Subject: Steering servo for our 1:8 trucks

We build radio-controlled trucks that drivers take through mud and streams, and steering servos are our most common warranty claim. We want our own waterproof brushless servo, 1,500 a year.

It must drop into our present tray. The opening is 42 × 20.5 mm, and the mounting holes are 4.5 mm wide on 48.5 × 10 mm. The shaft stands on the long centreline, 9.6 mm from the middle of the holes, and its end is 15.8 mm above the tray. There is 29 mm of depth below the tray, 60 mm of length on top, and 10 mm free beyond the opening at the shaft end for the lead. The arm has a 25-tooth, 5.9 mm spline and an M3 screw, and is 20 mm long. The receiver is 250 mm away. It gives 6 to 8.4 V through the usual keyed three-contact plug, which stands 5 A peak.

At 8.4 V we need:
- 26 kg·cm (2.55 N·m) at stall
- 60° in 0.13 s unloaded
- at least 80° of swing each way
- no more than 0.5° of play at the shaft
- 0.75 N·m held steadily, with the case no more than 30 K above still air

Drivers will push the wheels past the end of travel, and that must not ruin anything inside. Sealing is to IP67. Mass is 95 g at most.

It will sell at about 100 dollars, so it should cost no more than 50 to make, with no more than 8,000 dollars spent on tools. Your own shop would make it: milling, turning and gear cutting. We know that it can't hob below module 0.3 or grind a bore under 3 mm.

We'd like to be able to change a worn gear without scrapping the servo.

---

## Ratio: a window between torque and speed

The tray opening holds the case to 20 mm wide. A 16 mm motor then leaves about 2 mm of wall on each side. A stock brushless motor of 16 × 15 mm gives 16.5 mN·m at 4.5 A, inside the plug's 5 A, and turns at 22,000 rpm on 8.4 V.

I assume that four meshes pass on 64% of the torque. Stall then needs a ratio of at least 2.55 / (0.0165 × 0.64) = 241. Moving 60° in 0.13 s is 77 rpm, which allows at most 286. I take 253. That gives 2.67 N·m and 87 rpm, or 0.115 s for 60°.

## Four meshes in a 17 mm room

Three meshes would mean fewer parts. But the gear room is 17 mm wide, and the largest output mesh that fits is 32:10 at module 0.5. The other two would have to share 79:1, or 8.9 each. Even with an 8-tooth pinion at module 0.3, that is a wheel of 21 mm. So there are four: 50:8, 46:12, 33:10 and 32:10, with modules of 0.3, 0.3, 0.4 and 0.5 as the torque rises.

If every gear had its own axis in one row, motor and output would stand 36.6 mm apart. With half a motor and half an output gear at the ends, the row is 53 mm long, too much for the opening. Instead the first and third gears share one pin, and the second gear stands directly over the motor. Motor and output are then 19.2 mm apart.

The price is a crowded spot above the motor. The second wheel is a bell over a hollow post. The motor pinion turns inside the post and meets the first wheel through a window in its side.

## Teeth that carry 319 N

At stall the output teeth carry 2.55 / 0.008 = 319 N. On a 4.2 mm face at module 0.5, with a form factor of 0.3, the pinion's root sees about 500 MPa. That rules out brass and plastic. The second and third gears and the first pinion are case-hardened 16MnCr5. The output gear is hardened 420 stainless steel, because its spline and seal track stand in the wet.

The motor pinion's 1 mm bore can't be ground true after hardening. The first mesh is therefore 42CrMo4, bought at 30 HRC and left so. Its tooth load is only about 14 N.

A pinion and wheel in one piece would need a runout for the hob, and there is only 0.25 mm between neighbouring gears. So the pinion of each of these three gears is hobbed alone. Its teeth are turned down at one end and pressed into a matching toothed bore in the wheel.

## An output shaft with little height

The arm pushes 2.55 / 0.020 = 127 N, about 5 mm above the middle of the upper bearing. The lower bearing, 5 × 11 × 3, sits inside the output gear's hub on a stand of the deck. This puts the bearing middles 8.6 mm apart. The upper one is 6 × 10 × 2.5.

With arm and tooth forces at their worst directions, the bearings see about 290 N above and 320 N below at stall. Their static ratings are roughly 220 and 260 N. A wider upper bearing would have to take its height from the spline or from the 0.6 mm roof over the seal, and the spline's end is fixed. So the overload stays open: either stronger bearings are found for this height, or the buyer is asked for a higher spline end. A third of the torque brings both loads to about 100 N.

A potentiometer under the deck reads the shaft through a small acetal coupler. Hall sensors in the motor time its phases, but alone they would not know the steering angle at switch-on. Travel is ±90°. At ±95° a dog on the output gear meets the end of its track in the cover, well inside the sensor's 220°.

## A case that is also the radiator

A plastic case would be light but would trap the heat. The three aluminium pieces come to about 39 g; in steel they would be 114 g, over the limit for the whole servo. Three die-casting dies would break the 8,000 dollar tooling limit. So the case is milled from 6061-T6 and anodised. Milling asks for rounded inside corners and for features that a cutter reaches from a few sides.

The motor stands in a close 16.04 mm bore. Six grooves, 0.6 mm deep, add surface round each end and leave about 1.4 mm of wall beside the motor. The board lies flat at the bottom, and a soft pad leads its transistors' heat into the bottom cover.

Holding 0.85 N·m makes an estimated 2 W of heat. Over 61 cm² at 15 W/m²K, that is 22 K.

The case splits in three because the gears go in from above, and the motor, sensor and board from below.

## Keeping water out

- **Seams:** each has a 1 mm silicone cord in a 0.76 mm deep groove. Metal pads stop the squeeze at 24%. Lips place the covers.
- **Shaft:** an O-ring above the upper bearing is squeezed 15%.
- **Screws:** the two top screws enter the gear room, so each has an O-ring round its shank. The four long case screws pass outside the gasket and have rings under their heads.
- **Lead:** a silicone boot is squeezed in the end wall. A flange inside takes a pull on the lead, through a silicone bond to the cores that isn't in the model yet.

## Lead and wiring

The lead has three 22 AWG cores, is about 300 mm long and ends in the keyed plug. Inside, the lead and the sensor's wires have slack, so the board can be soldered and plugged in while it is still outside.

## Assembly and changing a gear

The brass seat and bushes are pressed in first. The first gear slides sideways into the window, and its pin drops through it. Sensor, lead and the motor with its board follow from below. The second, output and third gears go in from above, then the upper bearing, seal, gasket and gear cover. The bottom cover and four long screws close the case.

For service the gear cover comes off and the gears lift out. The centre pin is a push fit, so it can be drawn to free the first gear.

## Check against the brief

Two changes named below are not yet in the model: it still has the looser fits of pins and output bearings, and bearings too weak for stall.

- **Tray:** met. The case is 40.5 × 20 mm and tilts in, boot first. It is 26.4 mm deep below the tray and 54.5 mm long over the ears. Holes, shaft position, spline and height are as given. The boot reaches about 3 mm past the opening, and the lead's bend about 7 mm.
- **Stall torque:** 2.67 N·m calculated; to be tested, since the efficiency is assumed. Both output bearings are loaded beyond their static rating here, so they must change before release.
- **Speed:** 0.115 s calculated; to be tested.
- **Swing:** met, ±90°, with a stop at ±95°.
- **Pushing past the end:** not met yet, as the upper bearing is too weak; to be tested once it is changed. The dog spares the sensor. Stall presses it on the cover with 2.55 / 0.0058 = 440 N, or about 155 MPa on 2.8 mm² of aluminium, but a blow on the wheels can be harder; how hard has still to be worked out. The stop's force also puts 440 × 5.7 / 8.6 = 290 N on the upper bearing, rated at 220 N, before the push of the teeth or the arm is added. Its replacement must carry this too.
- **Play:** missed. The tooth gaps alone give about 0.33°. With pins and bearings I estimate 0.7° to 0.95°. Tighter teeth would risk binding. Instead the pins and output bearings must fit closer before release: they may add only 0.5 − 0.33 = 0.17°, and now add at least 0.37°. At the 8 mm radius of the output teeth, 0.17° is 0.024 mm for all of them together. It has still to be worked out how to reach this with pinion bores too small to grind, and with bearings that must slide off for a gear change. Whether that can be held has to be tested.
- **Steady hold and heating:** about 22 K estimated at 0.85 N·m; to be tested. Moving that load, rather than holding it, is for about a third of the time.
- **Supply and lead:** the 300 mm lead and its plug are met. The 4.5 A limit is to be tested, since it depends on the firmware. A shorted transistor could let the truck's battery burn the lead, so a 5 A fuse is soldered to the board where the supply comes in. The lead's two supply cores have about 0.032 Ω, which lets through at most 8.4 / 0.032 = 260 A, and the fuse can break 300 A. There is no guard against reversed supply, only the keyed plug.
- **IP67:** to be tested.
- **Mass:** not shown yet. The estimate is 75 to 88 g, which may leave only 7 g below the limit, so a first servo has to be weighed.
- **Gear change:** met for the output gear and the three gears before it. The motor pinion is pressed on, so it is changed together with the motor and its board.
- **Cost and tooling:** not costed. The milled case, the bought motor, sensor and bearings, and one bush used in three places serve it, but the sums against 50 dollars a servo and 8,000 for tools have still to be done.

The softer first mesh is the likeliest to wear, and needs a life test.

design.py (build123d, millimetres) builds the pieces and their assembly, and ends with product, the parts list, where each made piece names the folder of its shop programs. Its other words: bodies: what moves as one, the first standing still; joins: how the copies of a body hold; joints: a tree, each at 0 in the pose drawn; couples: gears, screws, belts and cables; cables: drawn only; order: each copy with the way it comes from, and how far; show: about six seconds of the product at work; part_of: the larger machine; yearly: how many are made in a year; spec: the ratings, loads, sizes and flows of such a product; drives: what moves each axis; tools: tool points with their payload; tolerances: datums, sizes and fits that matter, by piece. Part 1 of 2:

FILE: design.py
"""Waterproof brushless RC servo, standard size, 26 kg cm, in a machined aluminium case."""
import math
from collections import namedtuple

from build123d import *


# ---- Case. Heights named _Z count from the seam between middle body and gear cover.
CASE_L, CASE_W, CASE_R = 40.5, 20, 2
BASE_H, BODY_H = 2.5, 21.5
SEAM = BASE_H + BODY_H
BASE_CHAMFER = 0.3
EAR_L, EAR_Z, EAR_T, EAR_R, EAR_FILLET = 54.5, 2.4, 2.4, 1, 1
MOUNT_X, MOUNT_Y, MOUNT_D, MOUNT_SLOT = 48.5, 10, 4.5, 2.8  # standard servo tray; the body tilts, boot first, into an opening of 42 x 20.5
SLOT_R, EAR_CHAMFER = 0.4, 0.2
SHOULDER_Z, SHOULDER_CHAMFER = 10.2, 0.4
CLIP_X, CLIP_Y = 4.25, 2  # clipped corners above the ears
CHAMFER_GAP = 6.5  # the shoulder stays square beside the round end
CROWN_Z, CROWN_CHAMFER, CROWN_LEAN = 13, 0.8, 0.4
CROWN_W, CROWN_D = 19, 19.9  # at the foot: straight part and round end
NOSE_FOOT_X, NOSE_TOP_X, NOSE_BLEND = 17.2, 14.4, 3
NOSE_CLIP_X, NOSE_CLIP_Y, NOSE_R = 3.5, 2, 1.5
LUGS, LUG_D, LUG_H, LUG_CHAMFER = 8, 16.8, 0.6, 0.5
SCALLOP_D, SCALLOP_R = 3.6, 8.3
BOSS_D, BOSS_Z, BOSS_CHAMFER, BOSS_HOLE = 12.2, 14.3, 0.6, 6.4
GROOVE_W, GROOVE_PITCH, GROOVE_DEPTH, GROOVE_RUNOUT_R = 1.5, 2.5, 0.6, 5
GROOVE_ENDS = (10.6, 7.8, 14.75, 14.75, 7.8, 10.6)  # from the middle of the side, lowest groove first
GROOVE_Z = [-BODY_H / 2 + (k - (len(GROOVE_ENDS) - 1) / 2) * GROOVE_PITCH for k in range(len(GROOVE_ENDS))]
LEAD_IN = 0.2

# ---- Gear train: 253 to 1 in four meshes, 22,000 rpm to 87 rpm
PRESSURE_ANGLE, BACKLASH = 20, 0.015  # each tooth is thinned by this
MOTOR_BACKLASH = 0.045  # the first wheel's teeth leave room for the motor's play in its bore
Teeth = namedtuple("Teeth", "module count shift topped thinned", defaults=[0, BACKLASH])  # topped: turned off the tips, in modules, so that they keep a land
MOTOR_PINION, WHEEL_1 = Teeth(0.3, 8, 0.5, 0.15), Teeth(0.3, 50, -0.5, 0.05, MOTOR_BACKLASH)
PINION_1, WHEEL_2 = Teeth(0.3, 12, 0.35, 0.1), Teeth(0.3, 46, -0.35)
PINION_2, WHEEL_3 = Teeth(0.4, 10, 0.4, 0.15), Teeth(0.4, 33, -0.14)
PINION_3, OUTPUT_WHEEL = Teeth(0.5, 10, 0.4, 0.15), Teeth(0.5, 32, -0.4)
ROOT_ROUND = 0.3  # height of the rounded root, in modules
OUT_X = -9.6
CENTRE_X = OUT_X + OUTPUT_WHEEL.module * (OUTPUT_WHEEL.count + PINION_3.count) / 2
MOTOR_X = CENTRE_X + WHEEL_1.module * (WHEEL_1.count + MOTOR_PINION.count) / 2
WHEEL_1_W, WHEEL_3_W, OUTPUT_W = 1.2, 2.4, 4.2
STUB_1, STUB_2, STUB_3 = 3.8, 4.3, 5.4  # shortened teeth on which a pinion sits in its wheel
STUB_PLAY, STUB_MOUTH, MOUTH_ANGLE = 0.01, 0.1, 120  # a stub is tight on its ground tips only, and enters by a countersink
LIGHT_PRESS, PRESS = 0.01, 0.02  # stubs, motor pinion and lower bearing; bushes
PLAY, PIN_PLAY, SLIP, END_PLAY, WHEEL_GAP = 0.03, 0.02, 0.015, 0.05, 0.25  # SLIP: bearing rings that slide on by hand
PIN_BORE = 2  # too small for the grinder: reamed soft and plugged in the furnace; lapping it once the wheel is on isn't a step here
PIN_D, PIN_LEAD_IN = PIN_BORE - PIN_PLAY, 0.15  # centre pin, and journals of the second pinion
PIN_SEAT_BORE = PIN_D + 0.01  # a push fit: the pin is drawn out by hand, so that the first gear can be changed
JOURNAL_L = 2  # the second pinion is too small for a bore, so it is cut on its own spindle
BUSH_D, BUSH_L, PIN_SEAT_L, BUSH_PROUD = 4, 2.2, 2.55, 0.15  # the longer one guides the foot of the centre pin
BELL_D, BELL_BORE = 8.6, 6.6  # hollow hub of the second wheel
MOTOR_PINION_L, MOTOR_LEAD_IN = 1.7, 0.1

# ---- Seams: a round cord lies in a groove, metal pads limit its squeeze to 0.24, and two lips locate each cover
SEAM_GAP, SEAM_GAP_L = 0.4, 30  # the slot along each side, between the pads
ROOM, ROOM_R, LIP_PLAY = 8.5, 3, 0.02  # half width and corner radius of the eight-sided room
LIP_IN, LIP_OUT, PAD_IN = 7.6, ROOM - LIP_PLAY, 9.7  # half widths; the groove lies between lips and pads
GASKET_CORD, GASKET_DEPTH = 1, 0.76
LIP_H, LIP_FROM = 0.7, 9
KEY_X = -15  # the bottom cover's lip ends here, short of the thick end wall, so the cover seats one way round only

# ---- Deck and gear room
DECK_Z, DECK_T = -SEAM_GAP, 3
UNDER_Z = DECK_Z - DECK_T
POST_D, POST_Z = 6.2, 5.1  # carries the second gear over the motor pinion
PINION_ROOM_D, PINION_ROOM_Z, WINDOW_H = 4.2, 1.5, 1.7
STAND_D, STAND_BORE, STAND_FLAT = 5.6, 3.6, 2.6  # carries the lower bearing; its flat clears the first wheel
REGISTER_Z, PILLAR_R, PILLAR_BLEND = 1.4, 1.5, 2.2
GEAR_ROOM, PINION_2_ROOM = 0.2, 6
GEAR_1_Z = DECK_Z + BUSH_PROUD + END_PLAY
WHEEL_2_Z = GEAR_1_Z + WHEEL_1_W + WHEEL_GAP
PINION_1_L = 3
GEAR_3_Z = GEAR_1_Z + PINION_1_L + END_PLAY
WHEEL_2_W = GEAR_3_Z - WHEEL_GAP - WHEEL_2_Z  # its rim passes under the third pinion
OUTPUT_Z = GEAR_1_Z + PINION_1_L + WHEEL_GAP
BELL_Z = OUTPUT_Z + OUTPUT_W
WHEEL_3_Z = BELL_Z + WHEEL_GAP
GEARS_TOP_Z = WHEEL_3_Z + WHEEL_3_W
PINION_2_Z = POST_Z + BUSH_PROUD + END_PLAY
LOW_CEILING_Z = BELL_Z + WHEEL_GAP
CEILING_Z = GEARS_TOP_Z + END_PLAY + BUSH_PROUD
SEAT_DEPTH = BUSH_L - BUSH_PROUD
CENTRE_PIN_Z = DECK_Z + BUSH_PROUD - PIN_SEAT_L
PIN_TOP_Z = GEARS_TOP_Z + JOURNAL_L
WINDOW_X = CENTRE_X + 7.85

# ---- Output
SPLINE_TEETH, SPLINE_D, SPLINE_ROOT = 25, 5.9, 5.25  # 25T servo spline, with grooves of 90 degrees
SPLINE_Z, SPLINE_CHAMFER, SPLINE_RUNOUT = 18.2, 0.4, 0.35
HORN_SCREW, HORN_THREAD, HORN_HOLE = 3, 6, 7  # M3 arm screw
HORN_SINK_D = 3.3
ARM_L = 20
Bearing = namedtuple("Bearing", "bore outside width inner_land outer_land")
UPPER, LOWER = Bearing(6, 10, 2.5, 7, 8.9), Bearing(5, 11, 3, 6.8, 9.4)  # MR106 and 618/5, both open
JOURNAL_D, UPPER_SEAT_D = UPPER.bore - SLIP, UPPER.outside + SLIP
LOWER_STAND_D, LOWER_SEAT_D = LOWER.bore - SLIP, LOWER.outside - LIGHT_PRESS
COLLAR_D, COLLAR_R, RELIEF_D, RELIEF_H = 6.8, 0.2, 9, 0.3
HUB_D, HUB_H, FLOAT = 13, 1.75, 0.1  # hub round the lower bearing, and the shaft's end float
HUB_Z = OUTPUT_Z - HUB_H
STAND_SHOULDER_Z = HUB_Z - FLOAT
STAND_Z = STAND_SHOULDER_Z + LOWER.width
SEAL_CORD, GLAND_D, GLAND_H, GLAND_LEAD_IN = 0.8, 7.35, 1.1, 0.25
STOP_R, STOP_W, STOP_H, STOP_BLEND, STOP_CORNER = 6.8, 2, 2.3, 2.1, 0.3  # a dog, cut from the solid on the gear's upper face
TRAVEL, STOP_ANGLE = 90, 95  # the dog meets the end of its track in the cover just past the travel
TRACK_R, TRACK_CORNER = 8.3, 1.55
DRIVE_SLOT_W, DRIVE_SLOT_L, DRIVE_SLOT_H = 2, 5, 1.5

# ---- Screws
CORNER_X, CORNER_Y = 35.5, 15
CORNERS = [(sx * CORNER_X / 2, sy * CORNER_Y / 2) for sx in (-1, 1) for sy in (-1, 1)]
CASE_SCREW, CASE_SCREW_L, CASE_HEAD_D, CASE_HEAD_H = 2, 26, 3.8, 1
CASE_CLEAR, CASE_SINK_D, CASE_SINK_H, CASE_THREAD, CASE_HOLE = 2.1, 4, 1.02, 3.7, 4.5
RING_CORD, RING_GAP, RING_SEAT_D = 0.5, 0.4, 3.2  # O-rings under the heads of the case screws
TOP_SCREW_X, TOP_SCREW_Y, TOP_SINK_D, TOP_SINK_Z = -3.1, 7.7, 3.1, 11.4
TOP_SCREWS = [(TOP_SCREW_X, s * TOP_SCREW_Y) for s in (-1, 1)]
SMALL_SCREW, TOP_HEAD_D, TOP_HEAD_H = 1.6, 3, 1.1
TOP_CORD, TOP_GLAND_D, TOP_GLAND_H, TOP_MOUTH_D = 0.6, 2.5, 0.9, 2.7  # O-ring round the plain shank, in a bore under the head
TOP_SCREW_L, TOP_SHANK_L, SMALL_CLEAR, TOP_THREAD, TOP_HOLE, TOP_SPOT_D = 16, 8, 1.7, 4.8, 5.6, 2.4
UNIT_SCREW_L, UNIT_SINK_D, UNIT_SINK_H = 4, 3.4, 1  # for motor and sensor

# ---- Motor, sensor and board
MOTOR_D, MOTOR_L, MOTOR_BORE, MOTOR_SHAFT = 16, 15, 16.04, 1
MOTOR_SCREW_Y, MOTOR_THREAD, MOTOR_SHAFT_Z = 5.2, 2.8, 1.2
PHASE_R, PHASE_PIN, PHASE_HOLE = 4, 0.8, 1
HALL_X, HALL_PITCH, HALL_PIN, HALL_HOLE = 5.2, 1.5, 0.4, 0.6
PHASE_PINS = [(PHASE_R * math.cos(math.radians(a)), PHASE_R * math.sin(math.radians(a))) for a in (-60, 60, 180)]
HALL_PINS = [(HALL_X, k * HALL_PITCH) for k in range(-2, 3)]
POT_L, POT_W, POT_H, POT_EAR_T, POT_SCREW_Y = 11.5, 9, 4, 1.2, 6.2
POT_PILOT_H, POT_SHAFT, POT_FLAT, POT_SHAFT_Z = 1.5, 1.5, 1.2, 3.2
POT_PEG_X, POT_PEG_D, POT_PEG_H, POT_PEG_HOLE = -4.3, 1.5, 1, 1.7  # the sensor seats one way round only
POT_TAG_PITCH, POT_TAG_DROP, POT_TAG_L = 1.4, 3.2, 0.8
COUPLER_D, COUPLER_L, COUPLER_HOLE, COUPLER_DRAFT = 3.4, 4.6, 3.5, 0.75
TAB_W, TAB_L, TAB_H = 1.9, 2.6, 1.5
RIB_R, RIB_PITCH, RIB_CRUSH, RIB_ROOM = 0.25, 1.4, 0.1, 0.1  # crush ribs take the play out of the coupler
BAY, BAY_NARROW, BAY_STEP_X, BAY_END_X, BAY_R = 8, 6.2, -4.6, 0.5, 2.6  # room for sensor, wires and board parts
WALL_X = -15.8  # flat inside of the end wall, on which the boot's flange bears
BOARD_T, BOARD_GAP, BOARD_HALF, BOARD_END_X = 0.8, 0.1, 8.3, -14.4  # the board hangs on the motor's pins, between lips and ledge
BOARD_Z = -BODY_H + LIP_H + BOARD_GAP
BOARD_TOP_Z = BOARD_Z + BOARD_T
LEDGE_Z = BOARD_TOP_Z + BOARD_GAP
TRACK_ROOM = 0.5  # the ledge touches only the board's bare rim
LIP_CLEAR = 0.4  # the phases' copper keeps this far from the bottom cover's lips, so they too touch only bare rim
FLOOR_T, INSULATOR_T, INSULATOR_HALF = 0.9, 0.25, 7.3
BRIDGE_X, HEAT_PAD_L, HEAT_PAD_W, HEAT_PAD_T = -3.45, 16, 8, 2  # leads the transistors' heat into the bottom cover
SOCKET_X, SOCKET_Y, SOCKET_PITCH, SOCKET_PIN, SOCKET_HOLE = -8.9, 5.9, 1.25, 0.32, 0.5  # PicoBlade header for the sensor
SOCKET_L, SOCKET_W, SOCKET_H, SOCKET_WALL, SOCKET_OFFSET = 5.5, 3.2, 4.2, 0.4, -0.45
SENSOR_PLUG_Z, SENSOR_PLUG_H = 1.7, 4  # above the board
SOCKET_PINS = [(k * SOCKET_PITCH, 0) for k in (-1, 0, 1)]  # 4 V, wiper, ground
FUSE_X, FUSE_Y, FUSE_L, FUSE_W = -7.6, -4.6, 6.1, 2.69  # next to the supply's pad, clear of the lead's loop

# ---- Lead
BOOT_Z, BOOT_L, BOOT_W, BOOT_H, BOOT_TAPER = -18, 4.6, 7.6, 4, 6  # its tip is smaller than the port, and leads it in from inside
PORT_W, PORT_H, BOOT_SQUEEZE, FLANGE, FLANGE_T = 6.8, 3.2, 0.15, 1, 1.2
BOOT_X = -CASE_L / 2 + GROOVE_DEPTH
NECK_L = WALL_X - BOOT_X
CORE_D, CORE_PITCH, CORE_HOLE, CORE_MOUTH, WIRE_D = 1.3, 1.9, 1, 1.6, 0.6  # 22 AWG silicone lead and 30 AWG sensor wires
LEAD_PADS = [(-12.6, -5.4), (-12.8, -3.3), (-12.8, 3.3)]  # signal, supply, ground
WIRE_X, WIRE_Y, WIRE_PITCH, WIRE_BEND, WIRE_LOOP_R = -1, 1.9, 0.7, 2, 2.7  # the slack of the sensor's wires hangs at the end of the bay
WIRE_LOW_Z, WIRE_HIGH_Z = -14, -10.2
PLUG_L, PLUG_W, PLUG_H, PLUG_PITCH = 14, 7.8, 2.6, 2.54  # JR receiver plug
HANK_LEFT, HANK_RIGHT, HANK_ROWS, LEAD_BEND = -21, 1, 7, 4  # the lead, 300 long with its plug, lies folded behind the case
PLUG_X, PLUG_Y = -3, CASE_W / 2 + 1.5

UP = (Align.CENTER, Align.CENTER, Align.MIN)
DOWN = (Align.CENTER, Align.CENTER, Align.MAX)


def level(z):
    return Plane.XY.offset(z)


def polar(r, degrees):
    return r * math.cos(math.radians(degrees)), r * math.sin(math.radians(degrees))


def tip_d(teeth):
    return teeth.module * (teeth.count + 2 + 2 * teeth.shift - 2 * teeth.topped)


def root_d(teeth):
    return teeth.module * (teeth.count - 2.5 + 2 * teeth.shift)


def gear_outline(teeth, tip=None, root=None, thicker=0):
    """Involute spur teeth, the first on +X."""
    alpha = math.radians(PRESSURE_ANGLE)
    base = teeth.module * teeth.count / 2 * math.cos(alpha)
    top, foot, pitch = (tip or tip_d(teeth)) / 2, (root or root_d(teeth)) / 2, 360 / teeth.count
    thick = (math.pi / 2 + 2 * teeth.shift * math.tan(alpha) + (thicker - teeth.thinned) / teeth.module) / teeth.count

    def half(r):
        roll = math.acos(min(1, base / r))
        return math.degrees(thick + math.tan(alpha) - alpha - math.tan(roll) + roll)

    low = foot + ROOT_ROUND * teeth.module
    flank = [low + (top - low) * k / 5 for k in range(6)]
    with BuildSketch() as outline:
        with BuildLine():
            for a in (k * pitch for k in range(teeth.count)):
                Spline([polar(r, a - half(r)) for r in flank])
                ThreePointArc(polar(top, a - half(top)), polar(top, a), polar(top, a + half(top)))
                Spline([polar(r, a + half(r)) for r in reversed(flank)])
                ThreePointArc(polar(low, a + half(low)), polar(foot, a + pitch / 2), polar(low, a + pitch - half(low)))
        make_face()
    return outline.sketch


def toothed_bore(pinion, stub):
    """The hole of a wheel, with round corners: lightly tight on the tips of its pinion's stub, clear of flanks and roots."""
    with BuildSketch() as outline:
        add(gear_outline(pinion, stub - LIGHT_PRESS, root_d(pinion) + 2 * PLAY, STUB_PLAY))
        fillet([v for v in outline.vertices() if math.hypot(v.X, v.Y) > stub / 2 - LIGHT_PRESS], ROOT_ROUND * pinion.module)
    return outline.sketch


def mouth_depth(d, angle=MOUTH_ANGLE):
    """From a face to the point of a countersink that is d across."""
    return d / 2 / math.tan(math.radians(angle / 2))


def room_outline(half):
    """The eight-sided outline of the room inside, at a half width."""
    with BuildSketch() as outline:
        Rectangle(MOTOR_X - OUT_X + 2 * half, 2 * half)
        chamfer(outline.vertices(), half * (1 - math.tan(math.radians(22.5))))
        fillet(outline.vertices(), ROOM_R + half - ROOM)
    return outline.sketch


def walled_outline(half):
    """The room's outline under the deck, where the end wall is thick."""
    with BuildSketch() as outline:
        add(room_outline(half))
        with Locations((WALL_X, 0)):
            Rectangle(CASE_W, CASE_W, align=(Align.MAX, Align.CENTER), mode=Mode.SUBTRACT)
        fillet(outline.vertices().group_by(Axis.X)[0], BAY_R)
    return outline.sketch


def gasket_groove_outline():
    with BuildSketch() as outline:
        add(room_outline(PAD_IN))
        add(room_outline(LIP_OUT), mode=Mode.SUBTRACT)
    return outline.sketch


def pad_outline():
    """The metal at both ends of a seam, which limits the gasket's squeeze."""
    with BuildSketch() as outline:
        RectangleRounded(CASE_L, CASE_W, CASE_R)
        add(room_outline(PAD_IN), mode=Mode.SUBTRACT)
        Rectangle(SEAM_GAP_L, CASE_W, mode=Mode.SUBTRACT)
    return outline.sketch


def lip_outline():
    with BuildSketch() as outline:
        add(room_outline(LIP_OUT))
        add(room_outline(LIP_IN), mode=Mode.SUBTRACT)
        Rectangle(2 * LIP_FROM, CASE_W, mode=Mode.SUBTRACT)
    return outline.sketch


def ear_outline():
    with BuildSketch() as outline:
        RectangleRounded(EAR_L, CASE_W, EAR_R)
        with GridLocations(MOUNT_X, MOUNT_Y, 2, 2):
            Circle(MOUNT_D / 2, mode=Mode.SUBTRACT)
        with GridLocations(EAR_L, MOUNT_Y, 2, 2):
            Rectangle(EAR_L - MOUNT_X, MOUNT_SLOT, mode=Mode.SUBTRACT)
        fillet([v for v in outline.vertices() if abs(v.X) > EAR_L / 2 - 0.01 and abs(v.Y) < MOUNT_Y / 2 + MOUNT_SLOT], SLOT_R)
    return outline.sketch


def ear_blank():
    """What the ears' outline leaves of the cover: the ears with broken edges, and all between them."""
    with BuildPart() as part:
        extrude(ear_outline(), EAR_Z + EAR_T)
        chamfer(part.edges().group_by(Axis.Z)[-1], EAR_CHAMFER)
        Box(CASE_L + 2 * EAR_FILLET, CASE_W, SHOULDER_Z, align=UP)
    return part.part


def shoulder_outline():
    x, y = CASE_L / 2, CASE_W / 2
    right = [(x - CLIP_X, -y), (x, CLIP_Y - y), (x, y - CLIP_Y), (x - CLIP_X, y)]
    with BuildSketch() as outline:
        Polygon(*right, *[(-u, -v) for u, v in right], align=None)
    return outline.sketch


def nose_outline(end, half):
    """The straight part of the raised top, from the shaft to its clipped nose."""
    side = [(OUT_X, -half), (end - NOSE_CLIP_X, -half), (end, NOSE_CLIP_Y - half)]
    with BuildSketch() as outline:
        Polygon(*side, *[(u, -v) for u, v in reversed(side)], align=None)
        fillet([v for v in outline.vertices() if v.X > 0], NOSE_R)
    return outline.sketch


def crown():
    """The raised top of the gear cover, from the shoulder up."""
    height, half = CROWN_Z - SHOULDER_Z, CROWN_W / 2
    wall = height - CROWN_CHAMFER
    edge = half - CROWN_LEAN - CROWN_CHAMFER
    with BuildPart() as part:
        top = nose_outline(NOSE_TOP_X, half - CROWN_LEAN * height / wall)
        loft([nose_outline(NOSE_FOOT_X, half), Pos(0, 0, height) * top], ruled=True)
        # blend from the top into the nose
        slope = math.atan2(height, NOSE_FOOT_X - NOSE_TOP_X)
        run = NOSE_BLEND * math.tan(slope / 2)
        start, end = (NOSE_TOP_X - run, height), (NOSE_TOP_X + run * math.cos(slope), height - run * math.sin(slope))
        with BuildSketch(Plane.XZ):
            with BuildLine():
                RadiusArc(start, end, NOSE_BLEND)
                Polyline(end, (end[0] + 1, height + 1), (start[0], height + 1), start)
            make_face()
        extrude(amount=half, both=True, mode=Mode.SUBTRACT)
        # chamfers along both sides
        with BuildSketch(Plane.YZ):
            Polygon((edge - 1, height + 1), (edge + 2, height - 2), (edge + 2, height + 1), align=None)
            mirror(about=Plane.YZ)
        extrude(amount=CASE_L, both=True, mode=Mode.SUBTRACT)
        # round end about the shaft
        r = CROWN_D / 2
        with BuildSketch(Plane.XZ.shift_origin((OUT_X, 0, 0))):
            Polygon((0, 0), (r, 0), (r - CROWN_LEAN, wall), (r - CROWN_LEAN - CROWN_CHAMFER, height), (0, height), align=None)
        revolve(axis=Axis((OUT_X, 0, 0), (0, 0, 1)))
    return part.part


def scallop_outline():
    """The gaps between the lugs round the boss."""
    with BuildSketch() as outline:
        with Locations((OUT_X, 0)):
            with PolarLocations(SCALLOP_R, LUGS, start_angle=180 / LUGS):
                Circle(SCALLOP_D / 2)
    return outline.sketch


def gear_room_outline():
    """The gear room, with a pillar round each top screw."""
    with BuildSketch() as outline:
        add(room_outline(ROOM))
        with Locations(*TOP_SCREWS):
            Circle(PILLAR_R, mode=Mode.SUBTRACT)
        fillet([v for v in outline.vertices() if abs(v.X - TOP_SCREW_X) < PILLAR_R + 0.01], PILLAR_BLEND)
    return outline.sketch


def track_outline():
    """The sector that the stop dog sweeps, about the shaft; its ends lie flat on the dog's flanks."""
    apex = STOP_W / 2 / math.sin(math.radians(STOP_ANGLE))
    x, y = polar(2 * TRACK_R, 180 - STOP_ANGLE)
    with BuildSketch() as outline:
        Circle(TRACK_R)
        Polygon((apex, 0), (apex + x, -y), (2 * TRACK_R, 0), (apex + x, y), align=None, mode=Mode.SUBTRACT)
        fillet([v for v in outline.vertices() if abs(v.Y) > TRACK_R / 2], TRACK_CORNER)
    return outline.sketch


def upper_room_outline():
    """Room for the third wheel, the second pinion, the bearing's way in and the stop dog."""
    with BuildSketch() as outline:
        with Locations((CENTRE_X, 0)):
            Circle(tip_d(WHEEL_3) / 2 + GEAR_ROOM)
        with Locations((MOTOR_X, 0)):
            Circle(PINION_2_ROOM / 2)
        with Locations((OUT_X, 0)):
            Circle(UPPER_SEAT_D / 2 + LEAD_IN)
            add(track_outline())
    return outline.sketch


def make_gear_cover():
    ear_top = EAR_Z + EAR_T
    with BuildPart() as part:
        # ears, and the block that rises from them in a fillet
        with BuildSketch(level(EAR_Z)):
            Rectangle(EAR_L + 1, CASE_W + 4 * EAR_FILLET)
        extrude(amount=EAR_T)
        extrude(level(ear_top) * shoulder_outline(), SHOULDER_Z - ear_top)
        fillet([e for e in part.edges().filter_by_position(Axis.Z, ear_top, ear_top) if abs(e.center().X) < CASE_L / 2 + 0.01 and abs(e.center().Y) < CASE_W / 2 + 0.01], EAR_FILLET)
        chamfer(part.edges().group_by(Axis.Z)[-1], SHOULDER_CHAMFER)
        add(ear_blank(), mode=Mode.INTERSECT)
        with Locations((OUT_X, 0, SHOULDER_Z)):
            Box(CHAMFER_GAP, CASE_W, 2 * SHOULDER_CHAMFER, align=DOWN)
        with BuildSketch():
            RectangleRounded(CASE_L, CASE_W, CASE_R)
        extrude(amount=EAR_Z)
        # raised top, ring of lugs and boss
        with Locations((0, 0, SHOULDER_Z)):
            add(crown())
        with Locations((OUT_X, 0, CROWN_Z)):
            Cylinder(LUG_D / 2, LUG_H, align=UP)
        chamfer(part.edges().group_by(Axis.Z)[-1], LUG_CHAMFER)
        extrude(level(CROWN_Z) * scallop_outline(), LUG_H, mode=Mode.SUBTRACT)
        with Locations((OUT_X, 0, CROWN_Z)):
            Cylinder(BOSS_D / 2, BOSS_Z - CROWN_Z, align=UP)
        chamfer(part.edges().group_by(Axis.Z)[-1], BOSS_CHAMFER)
        # gear room in three levels
        extrude(room_outline(ROOM), REGISTER_Z, mode=Mode.SUBTRACT)
        chamfer(part.faces().sort_by(Axis.Z)[0].inner_wires()[0].edges(), LEAD_IN)
        extrude(level(REGISTER_Z) * gear_room_outline(), LOW_CEILING_Z - REGISTER_Z, mode=Mode.SUBTRACT)
        extrude(level(LOW_CEILING_Z) * upper_room_outline(), CEILING_Z - LOW_CEILING_Z, mode=Mode.SUBTRACT)
        # seats for bearing, shaft seal and bushes
        with Locations((OUT_X, 0, CEILING_Z)):
            Cone(UPPER_SEAT_D / 2 + LEAD_IN, UPPER_SEAT_D / 2, LEAD_IN, align=UP, mode=Mode.SUBTRACT)
            Cylinder(UPPER_SEAT_D / 2, UPPER.width, align=UP, mode=Mode.SUBTRACT)
            with Locations((0, 0, UPPER.width)):
                Cone(GLAND_D / 2 + GLAND_LEAD_IN, GLAND_D / 2, GLAND_LEAD_IN, align=UP, mode=Mode.SUBTRACT)
            Cylinder(GLAND_D / 2, UPPER.width + GLAND_H, align=UP, mode=Mode.SUBTRACT)
            Cylinder(BOSS_HOLE / 2, BOSS_Z, align=UP, mode=Mode.SUBTRACT)
        with Locations((CENTRE_X, 0, CEILING_Z), (MOTOR_X, 0, CEILING_Z)):
            Cone(BUSH_D / 2 + LEAD_IN, BUSH_D / 2, LEAD_IN, align=UP, mode=Mode.SUBTRACT)
            Cylinder(BUSH_D / 2, SEAT_DEPTH, align=UP, mode=Mode.SUBTRACT)
        # screw holes
        with Locations(*CORNERS):
            Cylinder(CASE_SCREW / 2, CASE_THREAD, align=UP, mode=Mode.SUBTRACT)
            Cylinder(0.4 * CASE_SCREW, CASE_HOLE, align=UP, mode=Mode.SUBTRACT)
        with Locations(*[(x, y, CROWN_Z) for x, y in TOP_SCREWS]):
            Cylinder(TOP_SINK_D / 2, CROWN_Z - TOP_SINK_Z, align=DOWN, mode=Mode.SUBTRACT)
            Cylinder(SMALL_CLEAR / 2, CROWN_Z, align=DOWN, mode=Mode.SUBTRACT)
        with Locations(*[(x, y, TOP_SINK_Z) for x, y in TOP_SCREWS]):
            Cylinder(TOP_GLAND_D / 2, TOP_GLAND_H, align=DOWN, mode=Mode.SUBTRACT)
            Cone(0, TOP_MOUTH_D / 2, mouth_depth(TOP_MOUTH_D, 118), align=DOWN, mode=Mode.SUBTRACT)
    return part.part


def groove_start(end):
    """Where a groove that runs out at `end` reaches its full depth."""
    return end + math.sqrt(GROOVE_DEPTH * (2 * GROOVE_RUNOUT_R - GROOVE_DEPTH))


def groove_outline(end):
    """One cooling groove round each end of the body."""
    x, y, start = CASE_L / 2 - GROOVE_DEPTH, CASE_W / 2 - GROOVE_DEPTH, groove_start(end)
    with BuildSketch() as outline:
        with BuildLine():
            RadiusArc((end, CASE_W / 2), (start, y), -GROOVE_RUNOUT_R)
            FilletPolyline((start, y), (x, y), (x, -y), (start, -y), radius=CASE_R - GROOVE_DEPTH)
            RadiusArc((start, -y), (end, -CASE_W / 2), -GROOVE_RUNOUT_R)
            Polyline((end, -CASE_W / 2), (end, -CASE_W), (CASE_L, -CASE_W), (CASE_L, CASE_W), (end, CASE_W), (end, CASE_W / 2))
        make_face()
        mirror(about=Plane.YZ)
    return outline.sketch


def bay_outline():
    """Room under the deck for the sensor and the tall parts of the board."""
    flat = BAY * math.tan(math.radians(22.5))
    side = [(WALL_X, OUT_X - WALL_X - BAY - flat), (OUT_X - flat, -BAY), (BAY_STEP_X - BAY + BAY_NARROW, -BAY), (BAY_STEP_X, -BAY_NARROW), (BAY_END_X, -BAY_NARROW)]
    with BuildSketch() as outline:
        Polygon(*side, *[(u, -v) for u, v in reversed(side)], align=None)
        fillet(outline.vertices(), BAY_R)
    return outline.sketch


def stand_outline():
    with BuildSketch() as outline:
        with Locations((OUT_X, 0)):
            Circle(STAND_D / 2)
        with Locations((OUT_X + STAND_FLAT, 0)):
            Rectangle(STAND_D, STAND_D, align=(Align.MIN, Align.CENTER), mode=Mode.SUBTRACT)
    return outline.sketch


def make_middle_body():
    with BuildPart() as part:
        with BuildSketch(level(-BODY_H)):
            RectangleRounded(CASE_L, CASE_W, CASE_R)
        extrude(amount=BODY_H + DECK_Z)
        extrude(level(DECK_Z) * pad_outline(), SEAM_GAP, dir=(0, 0, 1))
        extrude(level(DECK_Z) * lip_outline(), SEAM_GAP + LIP_H, dir=(0, 0, 1))
        extrude(gasket_groove_outline(), GASKET_DEPTH, dir=(0, 0, -1), mode=Mode.SUBTRACT)
        for z, end in zip(GROOVE_Z, GROOVE_ENDS):
            extrude(level(z) * groove_outline(end), GROOVE_W / 2, both=True, mode=Mode.SUBTRACT)
        # stand for the lower bearing and post for the second gear
        extrude(level(DECK_Z) * stand_outline(), STAND_SHOULDER_Z - DECK_Z, dir=(0, 0, 1))
        with Locations((OUT_X, 0, DECK_Z)):
            Cylinder(LOWER_STAND_D / 2, STAND_Z - DECK_Z, align=UP)
        chamfer(part.edges().group_by(Axis.Z)[-1], LEAD_IN)
        with Locations((MOTOR_X, 0, DECK_Z)):
            Cylinder(POST_D / 2, POST_Z - DECK_Z, align=UP)
        chamfer(part.edges().group_by(Axis.Z)[-1], LEAD_IN)
        with Locations((WINDOW_X, 0, DECK_Z)):
            Box(POST_D, 2 * POST_D, WINDOW_H, align=(Align.MAX, Align.CENTER, Align.MIN), mode=Mode.SUBTRACT)
        # board pocket, sensor bay and motor bore
        extrude(level(-BODY_H) * walled_outline(ROOM), BODY_H + LEDGE_Z, dir=(0, 0, 1), mode=Mode.SUBTRACT)
        chamfer(part.faces().sort_by(Axis.Z)[0].inner_wires()[0].edges(), LEAD_IN)
        extrude(level(LEDGE_Z) * walled_outline(LIP_IN), TRACK_ROOM, dir=(0, 0, 1), mode=Mode.SUBTRACT)
        extrude(level(LEDGE_Z) * bay_outline(), UNDER_Z - LEDGE_Z, mode=Mode.SUBTRACT)
        with Locations((MOTOR_X, 0, LEDGE_Z)):
            Cone(MOTOR_BORE / 2 + LEAD_IN, MOTOR_BORE / 2, LEAD_IN, align=UP, mode=Mode.SUBTRACT)
            Cylinder(MOTOR_BORE / 2, UNDER_Z - LEDGE_Z, align=UP, mode=Mode.SUBTRACT)
            Cylinder(PINION_ROOM_D / 2, PINION_ROOM_Z - LEDGE_Z, align=UP, mode=Mode.SUBTRACT)
        # holes in the deck
        with Locations((OUT_X + POT_PEG_X, 0, DECK_Z)):
            Cylinder(POT_PEG_HOLE / 2, DECK_T, align=DOWN, mode=Mode.SUBTRACT)
        with Locations((OUT_X, 0, UNDER_Z)):
            Cylinder(STAND_BORE / 2, STAND_Z - UNDER_Z, align=UP, mode=Mode.SUBTRACT)
        for x, z, depth in ((CENTRE_X, DECK_Z, DECK_Z - CENTRE_PIN_Z), (MOTOR_X, POST_Z, SEAT_DEPTH)):
            with Locations((x, 0, z)):
                Cone(BUSH_D / 2, BUSH_D / 2 + LEAD_IN, LEAD_IN, align=DOWN, mode=Mode.SUBTRACT)
                Cylinder(BUSH_D / 2, depth, align=DOWN, mode=Mode.SUBTRACT)
        with Locations(*[(MOTOR_X, s * MOTOR_SCREW_Y, DECK_Z) for s in (-1, 1)]):
            Cylinder(UNIT_SINK_D / 2, UNIT_SINK_H, align=DOWN, mode=Mode.SUBTRACT)
            Cylinder(SMALL_CLEAR / 2, DECK_T, align=DOWN, mode=Mode.SUBTRACT)
        with Locations(*[(OUT_X, s * POT_SCREW_Y, DECK_Z) for s in (-1, 1)]):
            Cylinder(SMALL_SCREW / 2, DECK_T, align=DOWN, mode=Mode.SUBTRACT)
        with Locations(*[(x, y, DECK_Z) for x, y in TOP_SCREWS]):
            Cylinder(TOP_SPOT_D / 2, GASKET_DEPTH - SEAM_GAP, align=DOWN, mode=Mode.SUBTRACT)
            Cylinder(SMALL_SCREW / 2, TOP_THREAD, align=DOWN, mode=Mode.SUBTRACT)
            Cylinder(0.4 * SMALL_SCREW, TOP_HOLE, align=DOWN, mode=Mode.SUBTRACT)
        with Locations(*CORNERS):
            Cylinder(CASE_CLEAR / 2, BODY_H, align=DOWN, mode=Mode.SUBTRACT)
        # seat and port for the lead's boot
        end = Plane.YZ.offset(BOOT_X).shift_origin((BOOT_X, 0, BOOT_Z))
        with BuildSketch(end):
            SlotOverall(BOOT_W + 2 * LEAD_IN, BOOT_H + 2 * LEAD_IN)
        extrude(amount=-GROOVE_DEPTH, mode=Mode.SUBTRACT)
        with BuildSketch(end):
            SlotOverall(PORT_W, PORT_H)
        extrude(amount=NECK_L + FLANGE_T, mode=Mode.SUBTRACT)
    return part.part


def make_bottom_cover():
    land = BASE_H - SEAM_GAP
    with BuildPart() as part:
        with BuildSketch():
            RectangleRounded(CASE_L, CASE_W, CASE_R)
        extrude(amount=land)
        chamfer(part.edges().group_by(Axis.Z)[0], BASE_CHAMFER)
        extrude(level(land) * pad_outline(), SEAM_GAP, dir=(0, 0, 1))
        extrude(level(land) * lip_outline(), SEAM_GAP + LIP_H, dir=(0, 0, 1))  # they also keep the board in its pocket
        with Locations((KEY_X, 0, BASE_H)):
            Box(CASE_W, CASE_W, LIP_H, align=(Align.MAX, Align.CENTER, Align.MIN), mode=Mode.SUBTRACT)
        extrude(level(BASE_H) * gasket_groove_outline(), GASKET_DEPTH, dir=(0, 0, -1), mode=Mode.SUBTRACT)
        extrude(level(FLOOR_T) * room_outline(LIP_IN), BASE_H, mode=Mode.SUBTRACT)
        with Locations(*CORNERS):
            Cylinder(CASE_SINK_D / 2, CASE_SINK_H, align=UP, mode=Mode.SUBTRACT)
            Cylinder(RING_SEAT_D / 2, CASE_SINK_H + RING_GAP, align=UP, mode=Mode.SUBTRACT)
            Cylinder(CASE_CLEAR / 2, BASE_H, align=UP, mode=Mode.SUBTRACT)
    return part.part


def spline_points():
    """Corners of the 25T spline, a groove on +X."""
    pitch, half = 360 / SPLINE_TEETH, 45 - math.degrees(math.asin(SPLINE_ROOT / SPLINE_D / math.sqrt(2)))
    corners = ((SPLINE_ROOT, 0), (SPLINE_D, half), (SPLINE_D, pitch - half))
    return [polar(d / 2, k * pitch + a) for k in range(SPLINE_TEETH) for d, a in corners]


def stop_outline():
    """The collar under the upper bearing, with the stop dog toward -X."""
    with BuildSketch() as outline:
        Circle(COLLAR_D / 2)
        Rectangle(STOP_R, STOP_W, align=(Align.MAX, Align.CENTER))
        fillet(outline.vertices().group_by(Axis.X)[1], STOP_BLEND)
        fillet(outline.vertices().group_by(Axis.X)[0], STOP_CORNER)
    return outline.sketch


def make_output_gear():
    collar, journal, top = CEILING_Z - OUTPUT_Z, BOSS_Z - OUTPUT_Z, SPLINE_Z - OUTPUT_Z
    with BuildPart() as part:
        with BuildSketch(level(journal)):
            Polygon(*spline_points(), align=None)
        extrude(amount=top - journal)
        with BuildSketch(Plane.XZ):
            r = SPLINE_D / 2 - SPLINE_CHAMFER
            Polygon((r, top), (r + 1, top - 1), (r + 1, top), align=None)
        revolve(axis=Axis.Z, mode=Mode.SUBTRACT)
        with Locations((0, 0, journal)):
            Cone(JOURNAL_D / 2, JOURNAL_D / 2 - 2 * SPLINE_RUNOUT, 2 * SPLINE_RUNOUT, align=UP)
        # journal, collar, stop dog, wheel and hub
        Cylinder(JOURNAL_D / 2, journal, align=UP)
        Cylinder(COLLAR_D / 2, collar, align=UP)
        extrude(gear_outline(OUTPUT_WHEEL), OUTPUT_W)
        extrude(level(OUTPUT_W) * stop_outline(), STOP_H, dir=(0, 0, 1))
        fillet(part.faces().filter_by_position(Axis.Z, OUTPUT_W, OUTPUT_W).sort_by(SortBy.AREA)[-1].inner_wires()[0].edges(), COLLAR_R)
        Cylinder(HUB_D / 2, HUB_H, align=DOWN)
        # seat of the lower bearing and slot for the sensor
        with Locations((0, 0, -HUB_H)):
            Cone(LOWER.outside / 2 + LEAD_IN, LOWER.outside / 2 - LEAD_IN, 2 * LEAD_IN, align=UP, mode=Mode.SUBTRACT)
            Cylinder(LOWER_SEAT_D / 2, LOWER.width, align=UP, mode=Mode.SUBTRACT)
            Cylinder(RELIEF_D / 2, LOWER.width + RELIEF_H, align=UP, mode=Mode.SUBTRACT)
        with BuildSketch(level(LOWER.width + RELIEF_H - HUB_H)):
            SlotOverall(DRIVE_SLOT_L, DRIVE_SLOT_W)
        extrude(amount=DRIVE_SLOT_H, mode=Mode.SUBTRACT)
        # M3 for the arm's screw
        with Locations((0, 0, top)):
            Cylinder(HORN_SCREW / 2, HORN_THREAD, align=DOWN, mode=Mode.SUBTRACT)
            Cylinder(1.25, HORN_HOLE, align=DOWN, mode=Mode.SUBTRACT)
            Cone(0, HORN_SINK_D / 2, HORN_SINK_D / 2, align=DOWN, mode=Mode.SUBTRACT)
    return part.part


def pinion(teeth, length, stub, stub_l):
    """A pinion whose teeth are turned down from z = 0 to stub_l, where its wheel sits."""
    with BuildPart() as part:
        extrude(gear_outline(teeth), length)
        with BuildSketch(Plane.XZ):
            r = stub / 2
            Polygon((r - 2 * LEAD_IN, -LEAD_IN), (stub, -LEAD_IN), (stub, stub_l), (r, stub_l), (r, LEAD_IN), align=None)
        revolve(axis=Axis.Z, mode=Mode.SUBTRACT)
    return part.part


def bored_pinion(teeth, length, stub, stub_l):
    with BuildPart() as part:
        add(pinion(teeth, length, stub, stub_l))
        with Locations((0, 0, length)):
            CounterSinkHole(PIN_BORE / 2, PIN_BORE / 2 + PIN_LEAD_IN, counter_sink_angle=90)
    return part.part


def wheel(teeth, width, its_pinion, stub):
    """Its pinion enters at z = 0."""
    with BuildPart() as part:
        extrude(gear_outline(teeth), width)
        extrude(toothed_bore(its_pinion, stub), width, mode=Mode.SUBTRACT)
        Cone((stub + STUB_MOUTH) / 2, 0, mouth_depth(stub + STUB_MOUTH), align=UP, mode=Mode.SUBTRACT)
    return part.part


def gear_pin(length):
    with BuildPart() as part:
        Cylinder(PIN_D / 2, length, align=UP)
        chamfer(part.edges().filter_by(GeomType.CIRCLE), LEAD_IN)
    return part.part


def make_first_pinion():
    return bored_pinion(PINION_1, PINION_1_L, STUB_1, WHEEL_1_W)


def make_second_pinion():
    length = GEARS_TOP_Z - PINION_2_Z
    with BuildPart() as part:
        add(gear_pin(length + 2 * JOURNAL_L))
        with Locations((0, 0, JOURNAL_L)):
            add(pinion(PINION_2, length, STUB_2, BELL_Z - PINION_2_Z))
    return part.part


def make_third_pinion():
    return bored_pinion(PINION_3, GEARS_TOP_Z - GEAR_3_Z, STUB_3, WHEEL_3_W)


def make_first_wheel():
    return wheel(WHEEL_1, WHEEL_1_W, PINION_1, STUB_1)


def make_second_wheel():  # a bell over the deck's post
    height = BELL_Z - WHEEL_2_Z
    with BuildPart() as part:
        extrude(gear_outline(WHEEL_2), WHEEL_2_W)
        Cylinder(BELL_D / 2, height, align=UP)
        chamfer(part.edges().group_by(Axis.Z)[-1], LEAD_IN)
        Cylinder(BELL_BORE / 2, PINION_2_Z - WHEEL_2_Z, align=UP, mode=Mode.SUBTRACT)
        extrude(toothed_bore(PINION_2, STUB_2), height, mode=Mode.SUBTRACT)
        with Locations((0, 0, height)):
            Cone(0, (STUB_2 + STUB_MOUTH) / 2, mouth_depth(STUB_2 + STUB_MOUTH), align=DOWN, mode=Mode.SUBTRACT)
    return part.part


def make_third_wheel():
    return wheel(WHEEL_3, WHEEL_3_W, PINION_3, STUB_3)


def make_motor_pinion():
    with BuildPart() as part:
        extrude(gear_outline(MOTOR_PINION), MOTOR_PINION_L)
        r = (MOTOR_SHAFT - LIGHT_PRESS) / 2
        Cylinder(r, MOTOR_PINION_L, align=UP, mode=Mode.SUBTRACT)
        Cone(r + MOTOR_LEAD_IN, r, MOTOR_LEAD_IN, align=UP, mode=Mode.SUBTRACT)
    return part.part


def make_centre_pin():
    return gear_pin(PIN_TOP_Z - CENTRE_PIN_Z)


def bush(length, bore):
    with BuildPart() as part:
        Cylinder((BUSH_D + PRESS) / 2, length, align=UP)
        chamfer(part.edges().filter_by(GeomType.CIRCLE), LEAD_IN)
        with Locations((0, 0, length)):
            CounterSinkHole(bore / 2, bore / 2 + LEAD_IN, counter_sink_angle=90)
    return part.part


def make_pin_bush():
    return bush(BUSH_L, PIN_BORE)


def make_pin_seat():
    return bush(PIN_SEAT_L, PIN_SEAT_BORE)


def flatted_outline(d):
    """A circle with the flat of the sensor's shaft."""
    with BuildSketch() as outline:
        Circle(d / 2)
        with Locations((0, POT_FLAT - POT_SHAFT / 2)):
            Rectangle(d, d, align=(Align.CENTER, Align.MIN), mode=Mode.SUBTRACT)
    return outline.sketch


def coupler_hole_outline():
    """Two ribs centre the sensor's shaft and press its flat home."""
    with BuildSketch() as outline:
        add(flatted_outline(POT_SHAFT + RIB_ROOM))
        with PolarLocations(POT_SHAFT / 2 + RIB_R - RIB_CRUSH, 2, start_angle=225, angular_range=180):
            Circle(RIB_R, mode=Mode.SUBTRACT)
    return outline.sketch


def make_sensor_coupler():  # pushed onto the sensor's flatted shaft; its ribbed tab grips in the output gear's slot
    with BuildPart() as part:
        with BuildSketch():
            Circle(COUPLER_D / 2)
        extrude(amount=COUPLER_L, taper=COUPLER_DRAFT)
        with BuildSketch(level(COUPLER_L)):
            RectangleRounded(TAB_L, TAB_W, 0.4)
        extrude(amount=TAB_H)
        chamfer(part.edges().group_by(Axis.Z)[-1], LEAD_IN)
        with Locations((0, 0, COUPLER_L)):
            with GridLocations(RIB_PITCH, DRIVE_SLOT_W + RIB_CRUSH - 2 * RIB_R, 2, 2):
                Cylinder(RIB_R, TAB_H - 3 * LEAD_IN, align=UP)
                with Locations((0, 0, TAB_H - 3 * LEAD_IN)):
                    Cone(RIB_R, RIB_R / 2, 2 * LEAD_IN, align=UP)
        extrude(coupler_hole_outline(), COUPLER_HOLE, mode=Mode.SUBTRACT)
    return part.part


def make_case_gasket():
    """A round cord, moulded to the shape of its groove."""
    path = room_outline((LIP_OUT + PAD_IN) / 2).face().outer_wire()
    with BuildPart() as part:
        with BuildSketch(Plane(path @ 0, z_dir=path % 0)):
            Circle(GASKET_CORD / 2)
        sweep(path=path)
    return part.part


def make_lead_boot():
    """Stands on its seat at z = 0, the sleeve above, neck and flange below."""
    with BuildPart() as part:
        with BuildSketch():
            SlotOverall(BOOT_W, BOOT_H)
        extrude(amount=BOOT_L, taper=BOOT_TAPER)
        fillet(part.edges().group_by(Axis.Z)[-1], 0.4)
        with BuildSketch():
            SlotOverall(PORT_W + 2 * BOOT_SQUEEZE, PORT_H + 2 * BOOT_SQUEEZE)
        extrude(amount=-NECK_L)
        with BuildSketch(level(-NECK_L)):
            SlotOverall(PORT_W + 2 * FLANGE, PORT_H + 2 * FLANGE)
        extrude(amount=-FLANGE_T)
        with Locations((0, 0, BOOT_L)), GridLocations(CORE_PITCH, 0, 3, 1):
            CounterSinkHole(CORE_D / 2, CORE_MOUTH / 2, counter_sink_angle=60)
    return part.part


def insulator_outline():
    with BuildSketch() as outline:
        add(room_outline(INSULATOR_HALF))
        with Locations((BRIDGE_X, 0)):
            RectangleRounded(HEAT_PAD_L + 1, HEAT_PAD_W + 1, 1, mode=Mode.SUBTRACT)
    return outline.sketch


def make_insulator():
    with BuildPart() as part:
        extrude(insulator_outline(), INSULATOR_T)
    return part.part


def board_outline():
    with BuildSketch() as outline:
        add(room_outline(BOARD_HALF))
        with Locations((BOARD_END_X, 0)):
            Rectangle(CASE_W, CASE_W, align=(Align.MAX, Align.CENTER), mode=Mode.SUBTRACT)
    return outline.sketch


def make_control_board():
    with BuildPart() as part:
        extrude(board_outline(), BOARD_T)
        for places, d in ((PHASE_PINS, PHASE_HOLE), (HALL_PINS, HALL_HOLE)):
            with Locations(*[(MOTOR_X + x, y) for x, y in places]):
                Hole(d / 2)
        with Locations(*LEAD_PADS):
            Hole(CORE_HOLE / 2)
        with Locations((SOCKET_X, SOCKET_Y)), Locations(*SOCKET_PINS):
            Hole(SOCKET_HOLE / 2)
    return part.part


# ---- Bought parts
def make_motor_stator():  # front face at z = 0
    pin_l = UNDER_Z - MOTOR_L - BOARD_Z + 0.6
    with BuildPart() as part:
        Cylinder(MOTOR_D / 2, MOTOR_L, align=DOWN)
        chamfer(part.edges().filter_by(GeomType.CIRCLE), 0.3)
        Cylinder(2, 0.8, align=UP)
        with Locations((0, 0, -MOTOR_L / 2)):
            Cylinder(3.8, MOTOR_L - 4, mode=Mode.SUBTRACT)
        Hole((MOTOR_SHAFT + PLAY) / 2)  # open at the back, where an anvil bears on the shaft while the pinion is pressed on
        with GridLocations(0, 2 * MOTOR_SCREW_Y, 1, 2):
            Cylinder(SMALL_SCREW / 2, MOTOR_THREAD, align=DOWN, mode=Mode.SUBTRACT)
        for places, d in ((PHASE_PINS, PHASE_PIN), (HALL_PINS, HALL_PIN)):
            with Locations(*[(x, y, -MOTOR_L) for x, y in places]):
                Cylinder(d / 2, pin_l, align=DOWN)
    return part.part


def make_motor_rotor():
    with BuildPart() as part:
        with Locations((0, 0, -MOTOR_L / 2)):
            Cylinder(3.5, MOTOR_L - 4 - 2 * END_PLAY)
        with Locations((0, 0, -MOTOR_L)):
            Cylinder(MOTOR_SHAFT / 2, MOTOR_L + MOTOR_SHAFT_Z - UNDER_Z, align=UP)
    return part.part


def make_potentiometer_body():  # mounting face at z = 0
    with BuildPart() as part:
        with BuildSketch():
            RectangleRounded(POT_L, POT_W, 2.5)
        extrude(amount=-POT_H)
        with BuildSketch():
            SlotCenterToCenter(2 * POT_SCREW_Y, 3.2, rotation=90)
            with GridLocations(0, 2 * POT_SCREW_Y, 1, 2):
                Circle(SMALL_CLEAR / 2, mode=Mode.SUBTRACT)
        extrude(amount=-POT_EAR_T)
        Cylinder((STAND_BORE - PLAY) / 2, POT_PILOT_H, align=UP)
        with Locations((0, 0, 1 - POT_H)):
            Cylinder((POT_SHAFT + PLAY) / 2, POT_H + POT_PILOT_H, align=UP, mode=Mode.SUBTRACT)
            Cylinder(3.2, 1.2, align=UP, mode=Mode.SUBTRACT)
        with Locations((POT_PEG_X, 0)):
            Cylinder(POT_PEG_D / 2, POT_PEG_H, align=UP)
        with Locations(((POT_L + POT_TAG_L) / 2, 0, -POT_TAG_DROP)), GridLocations(0, POT_TAG_PITCH, 1, 3):
            Box(POT_TAG_L, 0.8, 0.3)
    return part.part


def make_potentiometer_shaft():
    with BuildPart() as part:
        with Locations((0, 0, 1 - POT_H + END_PLAY)):
            Cylinder(3, 1.2 - 2 * END_PLAY, align=UP)
            Cylinder(POT_SHAFT / 2, POT_H + POT_PILOT_H, align=UP)
        extrude(flatted_outline(POT_SHAFT), POT_SHAFT_Z - UNDER_Z)
    return part.part


def inner_ring(size):
    with BuildPart() as part:
        Cylinder(size.inner_land / 2, size.width, align=UP)
        Hole(size.bore / 2)
    return part.part


def outer_ring(size):
    """With the balls and their cage."""
    with BuildPart() as part:
        Cylinder(size.outside / 2, size.width, align=UP)
        chamfer(part.edges().filter_by(GeomType.CIRCLE), 0.1)
        Hole((size.inner_land + PLAY) / 2)
        with Locations((0, 0, 0), (0, 0, size.width)):
            Cylinder(size.outer_land / 2, 0.4, mode=Mode.SUBTRACT)
    return part.part


def make_upper_inner_ring():
    return inner_ring(UPPER)


def make_upper_outer_ring():
    return outer_ring(UPPER)


def make_lower_inner_ring():
    return inner_ring(LOWER)

def make_lower_outer_ring():
    return outer_ring(LOWER)


def sensor_plug_outline():
    """Two chamfered corners are its key."""
    with BuildSketch() as outline:
        with Locations((0, SOCKET_OFFSET)):
            Rectangle(SOCKET_L - 2 * SOCKET_WALL, SOCKET_W - 2 * SOCKET_WALL)
        chamfer(outline.vertices().group_by(Axis.Y)[0], SOCKET_WALL)
    return outline.sketch


def make_sensor_socket():  # stands on the board at z = 0
    with BuildPart() as part:
        with Locations((0, SOCKET_OFFSET)):
            Box(SOCKET_L, SOCKET_W, SOCKET_H, align=UP)
        extrude(level(SENSOR_PLUG_Z) * sensor_plug_outline(), SOCKET_H, mode=Mode.SUBTRACT)
        with Locations(*SOCKET_PINS):
            Cylinder(SOCKET_PIN / 2, 2.3, align=DOWN)
    return part.part


def make_sensor_plug():
    with BuildPart() as part:
        extrude(sensor_plug_outline(), SENSOR_PLUG_H)
        with Locations((0, 0, SENSOR_PLUG_H)), Locations(*SOCKET_PINS):
            Box(0.9, 1.1, SENSOR_PLUG_H / 2, align=DOWN, mode=Mode.SUBTRACT)
    return part.part


def make_fuse():  # stands on the board at z = 0
    with BuildPart() as part:
        Box(FUSE_L, FUSE_W, FUSE_W, align=UP)
    return part.part


def make_heat_pad():
    with BuildPart() as part:
        Box(HEAT_PAD_L, HEAT_PAD_W, HEAT_PAD_T, align=UP)
    return part.part


def socket_screw(d, length, head_d, head_h, key, socket):
    with BuildPart() as part:
        Cylinder(head_d / 2, head_h, align=UP)
        fillet(part.edges().group_by(Axis.Z)[-1], 0.25)
        Cylinder(d / 2, length, align=DOWN)
        chamfer(part.edges().group_by(Axis.Z)[0], 0.2)
        with BuildSketch(level(head_h)):
            RegularPolygon(key / 2, 6, major_radius=False)
        extrude(amount=-socket, mode=Mode.SUBTRACT)
    return part.part


def make_case_screw():
    return socket_screw(CASE_SCREW, CASE_SCREW_L, CASE_HEAD_D, CASE_HEAD_H, 1.5, 0.8)


def make_top_screw():
    return socket_screw(SMALL_SCREW, TOP_SCREW_L, TOP_HEAD_D, TOP_HEAD_H, 1.3, 0.7)


def make_unit_screw():  # ISO 7045 M1.6
    with BuildPart() as part:
        Cylinder(1.6, 1.3, align=UP)
        fillet(part.edges().group_by(Axis.Z)[-1], 0.7)
        Cylinder(SMALL_SCREW / 2, UNIT_SCREW_L, align=DOWN)
        chamfer(part.edges().group_by(Axis.Z)[0], 0.2)
        with BuildSketch(level(1.3)):
            Rectangle(1.7, 0.4)
            Rectangle(0.4, 1.7)
        extrude(amount=-0.8, mode=Mode.SUBTRACT)
    return part.part


def o_ring(bore, cord):
    with BuildPart() as part:
        Torus((bore + cord) / 2, cord / 2)
    return part.part


def make_shaft_seal():
    return o_ring(UPPER.bore, SEAL_CORD)


def make_case_screw_seal():
    return o_ring(CASE_SCREW, RING_CORD)


def make_top_screw_seal():
    return o_ring(SMALL_SCREW, TOP_CORD)


def make_plug():  # on its edge; the lead enters at x = 0
    with BuildPart() as part:
        with BuildSketch(Plane.YZ) as section:
            Rectangle(PLUG_H, PLUG_W, align=(Align.CENTER, Align.MIN))
            chamfer(section.vertices().group_by(Axis.X)[-1], 0.6)  # the key
        extrude(amount=PLUG_L)
        for x, length, size in ((0, 6, CORE_D + 0.2), (PLUG_L, 12, 0.9)):
            with Locations(*[(x, 0, PLUG_W / 2 + k * PLUG_PITCH) for k in (-1, 0, 1)]):
                Box(length, size, size, mode=Mode.SUBTRACT)
    return part.part


def meshed(driver, angle, follower, toward):
    """The angle at which a gear that lies `toward` degrees from its driver has its gaps on the driver's teeth."""
    return toward + 180 - (180 - driver.count * (toward - angle)) / follower.count


TURN_3 = meshed(OUTPUT_WHEEL, 0, PINION_3, 0)
TURN_2 = meshed(WHEEL_3, TURN_3, PINION_2, 0)
TURN_1 = meshed(WHEEL_2, TURN_2, PINION_1, 180)
TURN_MOTOR = meshed(WHEEL_1, TURN_1, MOTOR_PINION, 0)


def at(x, y, z, turn=0, over=False):
    """A place with its height counted from the seam; `over` turns the piece upside down."""
    return Location((x, y, SEAM + z), (0, 0, turn)) * Rotation(180 * over, 0, 0)


def lead_way(k):
    """Core k (-1, 0, 1) of the lead: from its pad round a service loop, through the boot, to and fro on its edge, and into the plug."""
    y, z, tip = k * CORE_PITCH, SEAM + BOOT_Z, BOOT_X - BOOT_L
    back, high, fall = tip - LEAD_BEND + 0.8, CORE_D * (k + 1.5), (0.6, 0.45, 0.3)[k + 1]
    ahead, row = math.sqrt(1 - fall ** 2), PLUG_Y + 2 * LEAD_BEND * (HANK_ROWS - 1)
    pad_x, pad_y = LEAD_PADS[k + 1]
    step = (y - pad_y) / 4
    way = [([pad_x, pad_y, SEAM + BOARD_TOP_Z], [0, 0, 1]), ([pad_x, pad_y, z + LEAD_BEND], [0, 0, 1]),
           ([pad_x + LEAD_BEND, pad_y + step, z + 2 * LEAD_BEND], [1, step / LEAD_BEND, 0]),
           ([pad_x + 2 * LEAD_BEND, y - step, z + LEAD_BEND], [0, step / LEAD_BEND, -1]), ([pad_x + LEAD_BEND, y, z], [-1, 0, 0]),
           ([WALL_X + FLANGE_T, y, z], [-1, 0, 0]), ([tip, y, z], [-1, 0, 0]),
           ([back, y + (tip - back) * ahead, z - (tip - back) * fall], [0, ahead, -fall]),
           ([back, PLUG_Y + LEAD_BEND, high], [0, 1, 0]), ([back, row - HANK_LEFT + back, high], [0, 1, 0]), ([HANK_LEFT, row, high], [1, 0, 0])]
    for n in range(HANK_ROWS - 1):
        x, s = (HANK_LEFT, -1) if n % 2 else (HANK_RIGHT, 1)
        way += [([x, row, high], [s, 0, 0]), ([x + s * LEAD_BEND, row - LEAD_BEND, high], [0, -1, 0]), ([x, row - 2 * LEAD_BEND, high], [-s, 0, 0])]
        row -= 2 * LEAD_BEND
    way.append(([PLUG_X, PLUG_Y, PLUG_W / 2 + k * PLUG_PITCH], [1, 0, 0]))
    return [["case", place, heading] for place, heading in way]


def sensor_way(k):
    """Wire k (-1, 0, 1) of the sensor: from its tag down and up again at the end of the bay, and over into its plug."""
    tag_z, high, r = UNDER_Z - POT_TAG_DROP, WIRE_HIGH_Z - k * WIRE_PITCH, WIRE_LOOP_R - k * WIRE_PITCH
    x = SOCKET_X + k * SOCKET_PITCH
    way = [([OUT_X + POT_L / 2 + POT_TAG_L, k * POT_TAG_PITCH, tag_z], [1, 0, 0]), ([WIRE_X, k * POT_TAG_PITCH, tag_z - WIRE_BEND], [0, 0, -1]),
           ([WIRE_X, WIRE_Y - r, WIRE_LOW_Z], [0, 0, -1]), ([WIRE_X, WIRE_Y, WIRE_LOW_Z - r], [0, 1, 0]), ([WIRE_X, WIRE_Y + r, WIRE_LOW_Z], [0, 0, 1]),
           ([WIRE_X, WIRE_Y + r, high - WIRE_BEND], [0, 0, 1]), ([WIRE_X - WIRE_BEND, WIRE_Y + r, high], [-1, 0, 0]),
           ([x + WIRE_BEND, (WIRE_Y + r + 2 * SOCKET_Y) / 3, high], [-1, 0.3, 0]), ([x, SOCKET_Y, BOARD_TOP_Z + SENSOR_PLUG_Z + SENSOR_PLUG_H], [0, 0, -1])]
    return [["case", [x, y, SEAM + z], heading] for (x, y, z), heading in way]


if __name__ == "__main__":
    pin_bush, gasket, unit_screw = make_pin_bush(), make_case_gasket(), make_unit_screw()
    case_screw, case_screw_seal = make_case_screw(), make_case_screw_seal()
    top_screw, top_screw_seal = make_top_screw(), make_top_screw_seal()
    assembly = Compound(children=[
        at(0, 0, 0) * make_middle_body(),  # Middle body-1
        at(0, 0, 0) * make_gear_cover(),  # Gear cover-1
        at(0, 0, -SEAM) * make_bottom_cover(),  # Bottom cover-1
        *[at(0, 0, z - GASKET_DEPTH / 2) * gasket for z in (0, -BODY_H)],  # Case gasket
        at(OUT_X, 0, OUTPUT_Z) * make_output_gear(),  # Output gear-1
        at(OUT_X, 0, CEILING_Z) * make_upper_inner_ring(),  # Upper inner ring-1
        at(OUT_X, 0, CEILING_Z) * make_upper_outer_ring(),  # Upper outer ring-1
        at(OUT_X, 0, HUB_Z) * make_lower_inner_ring(),  # Lower inner ring-1
        at(OUT_X, 0, HUB_Z) * make_lower_outer_ring(),  # Lower outer ring-1
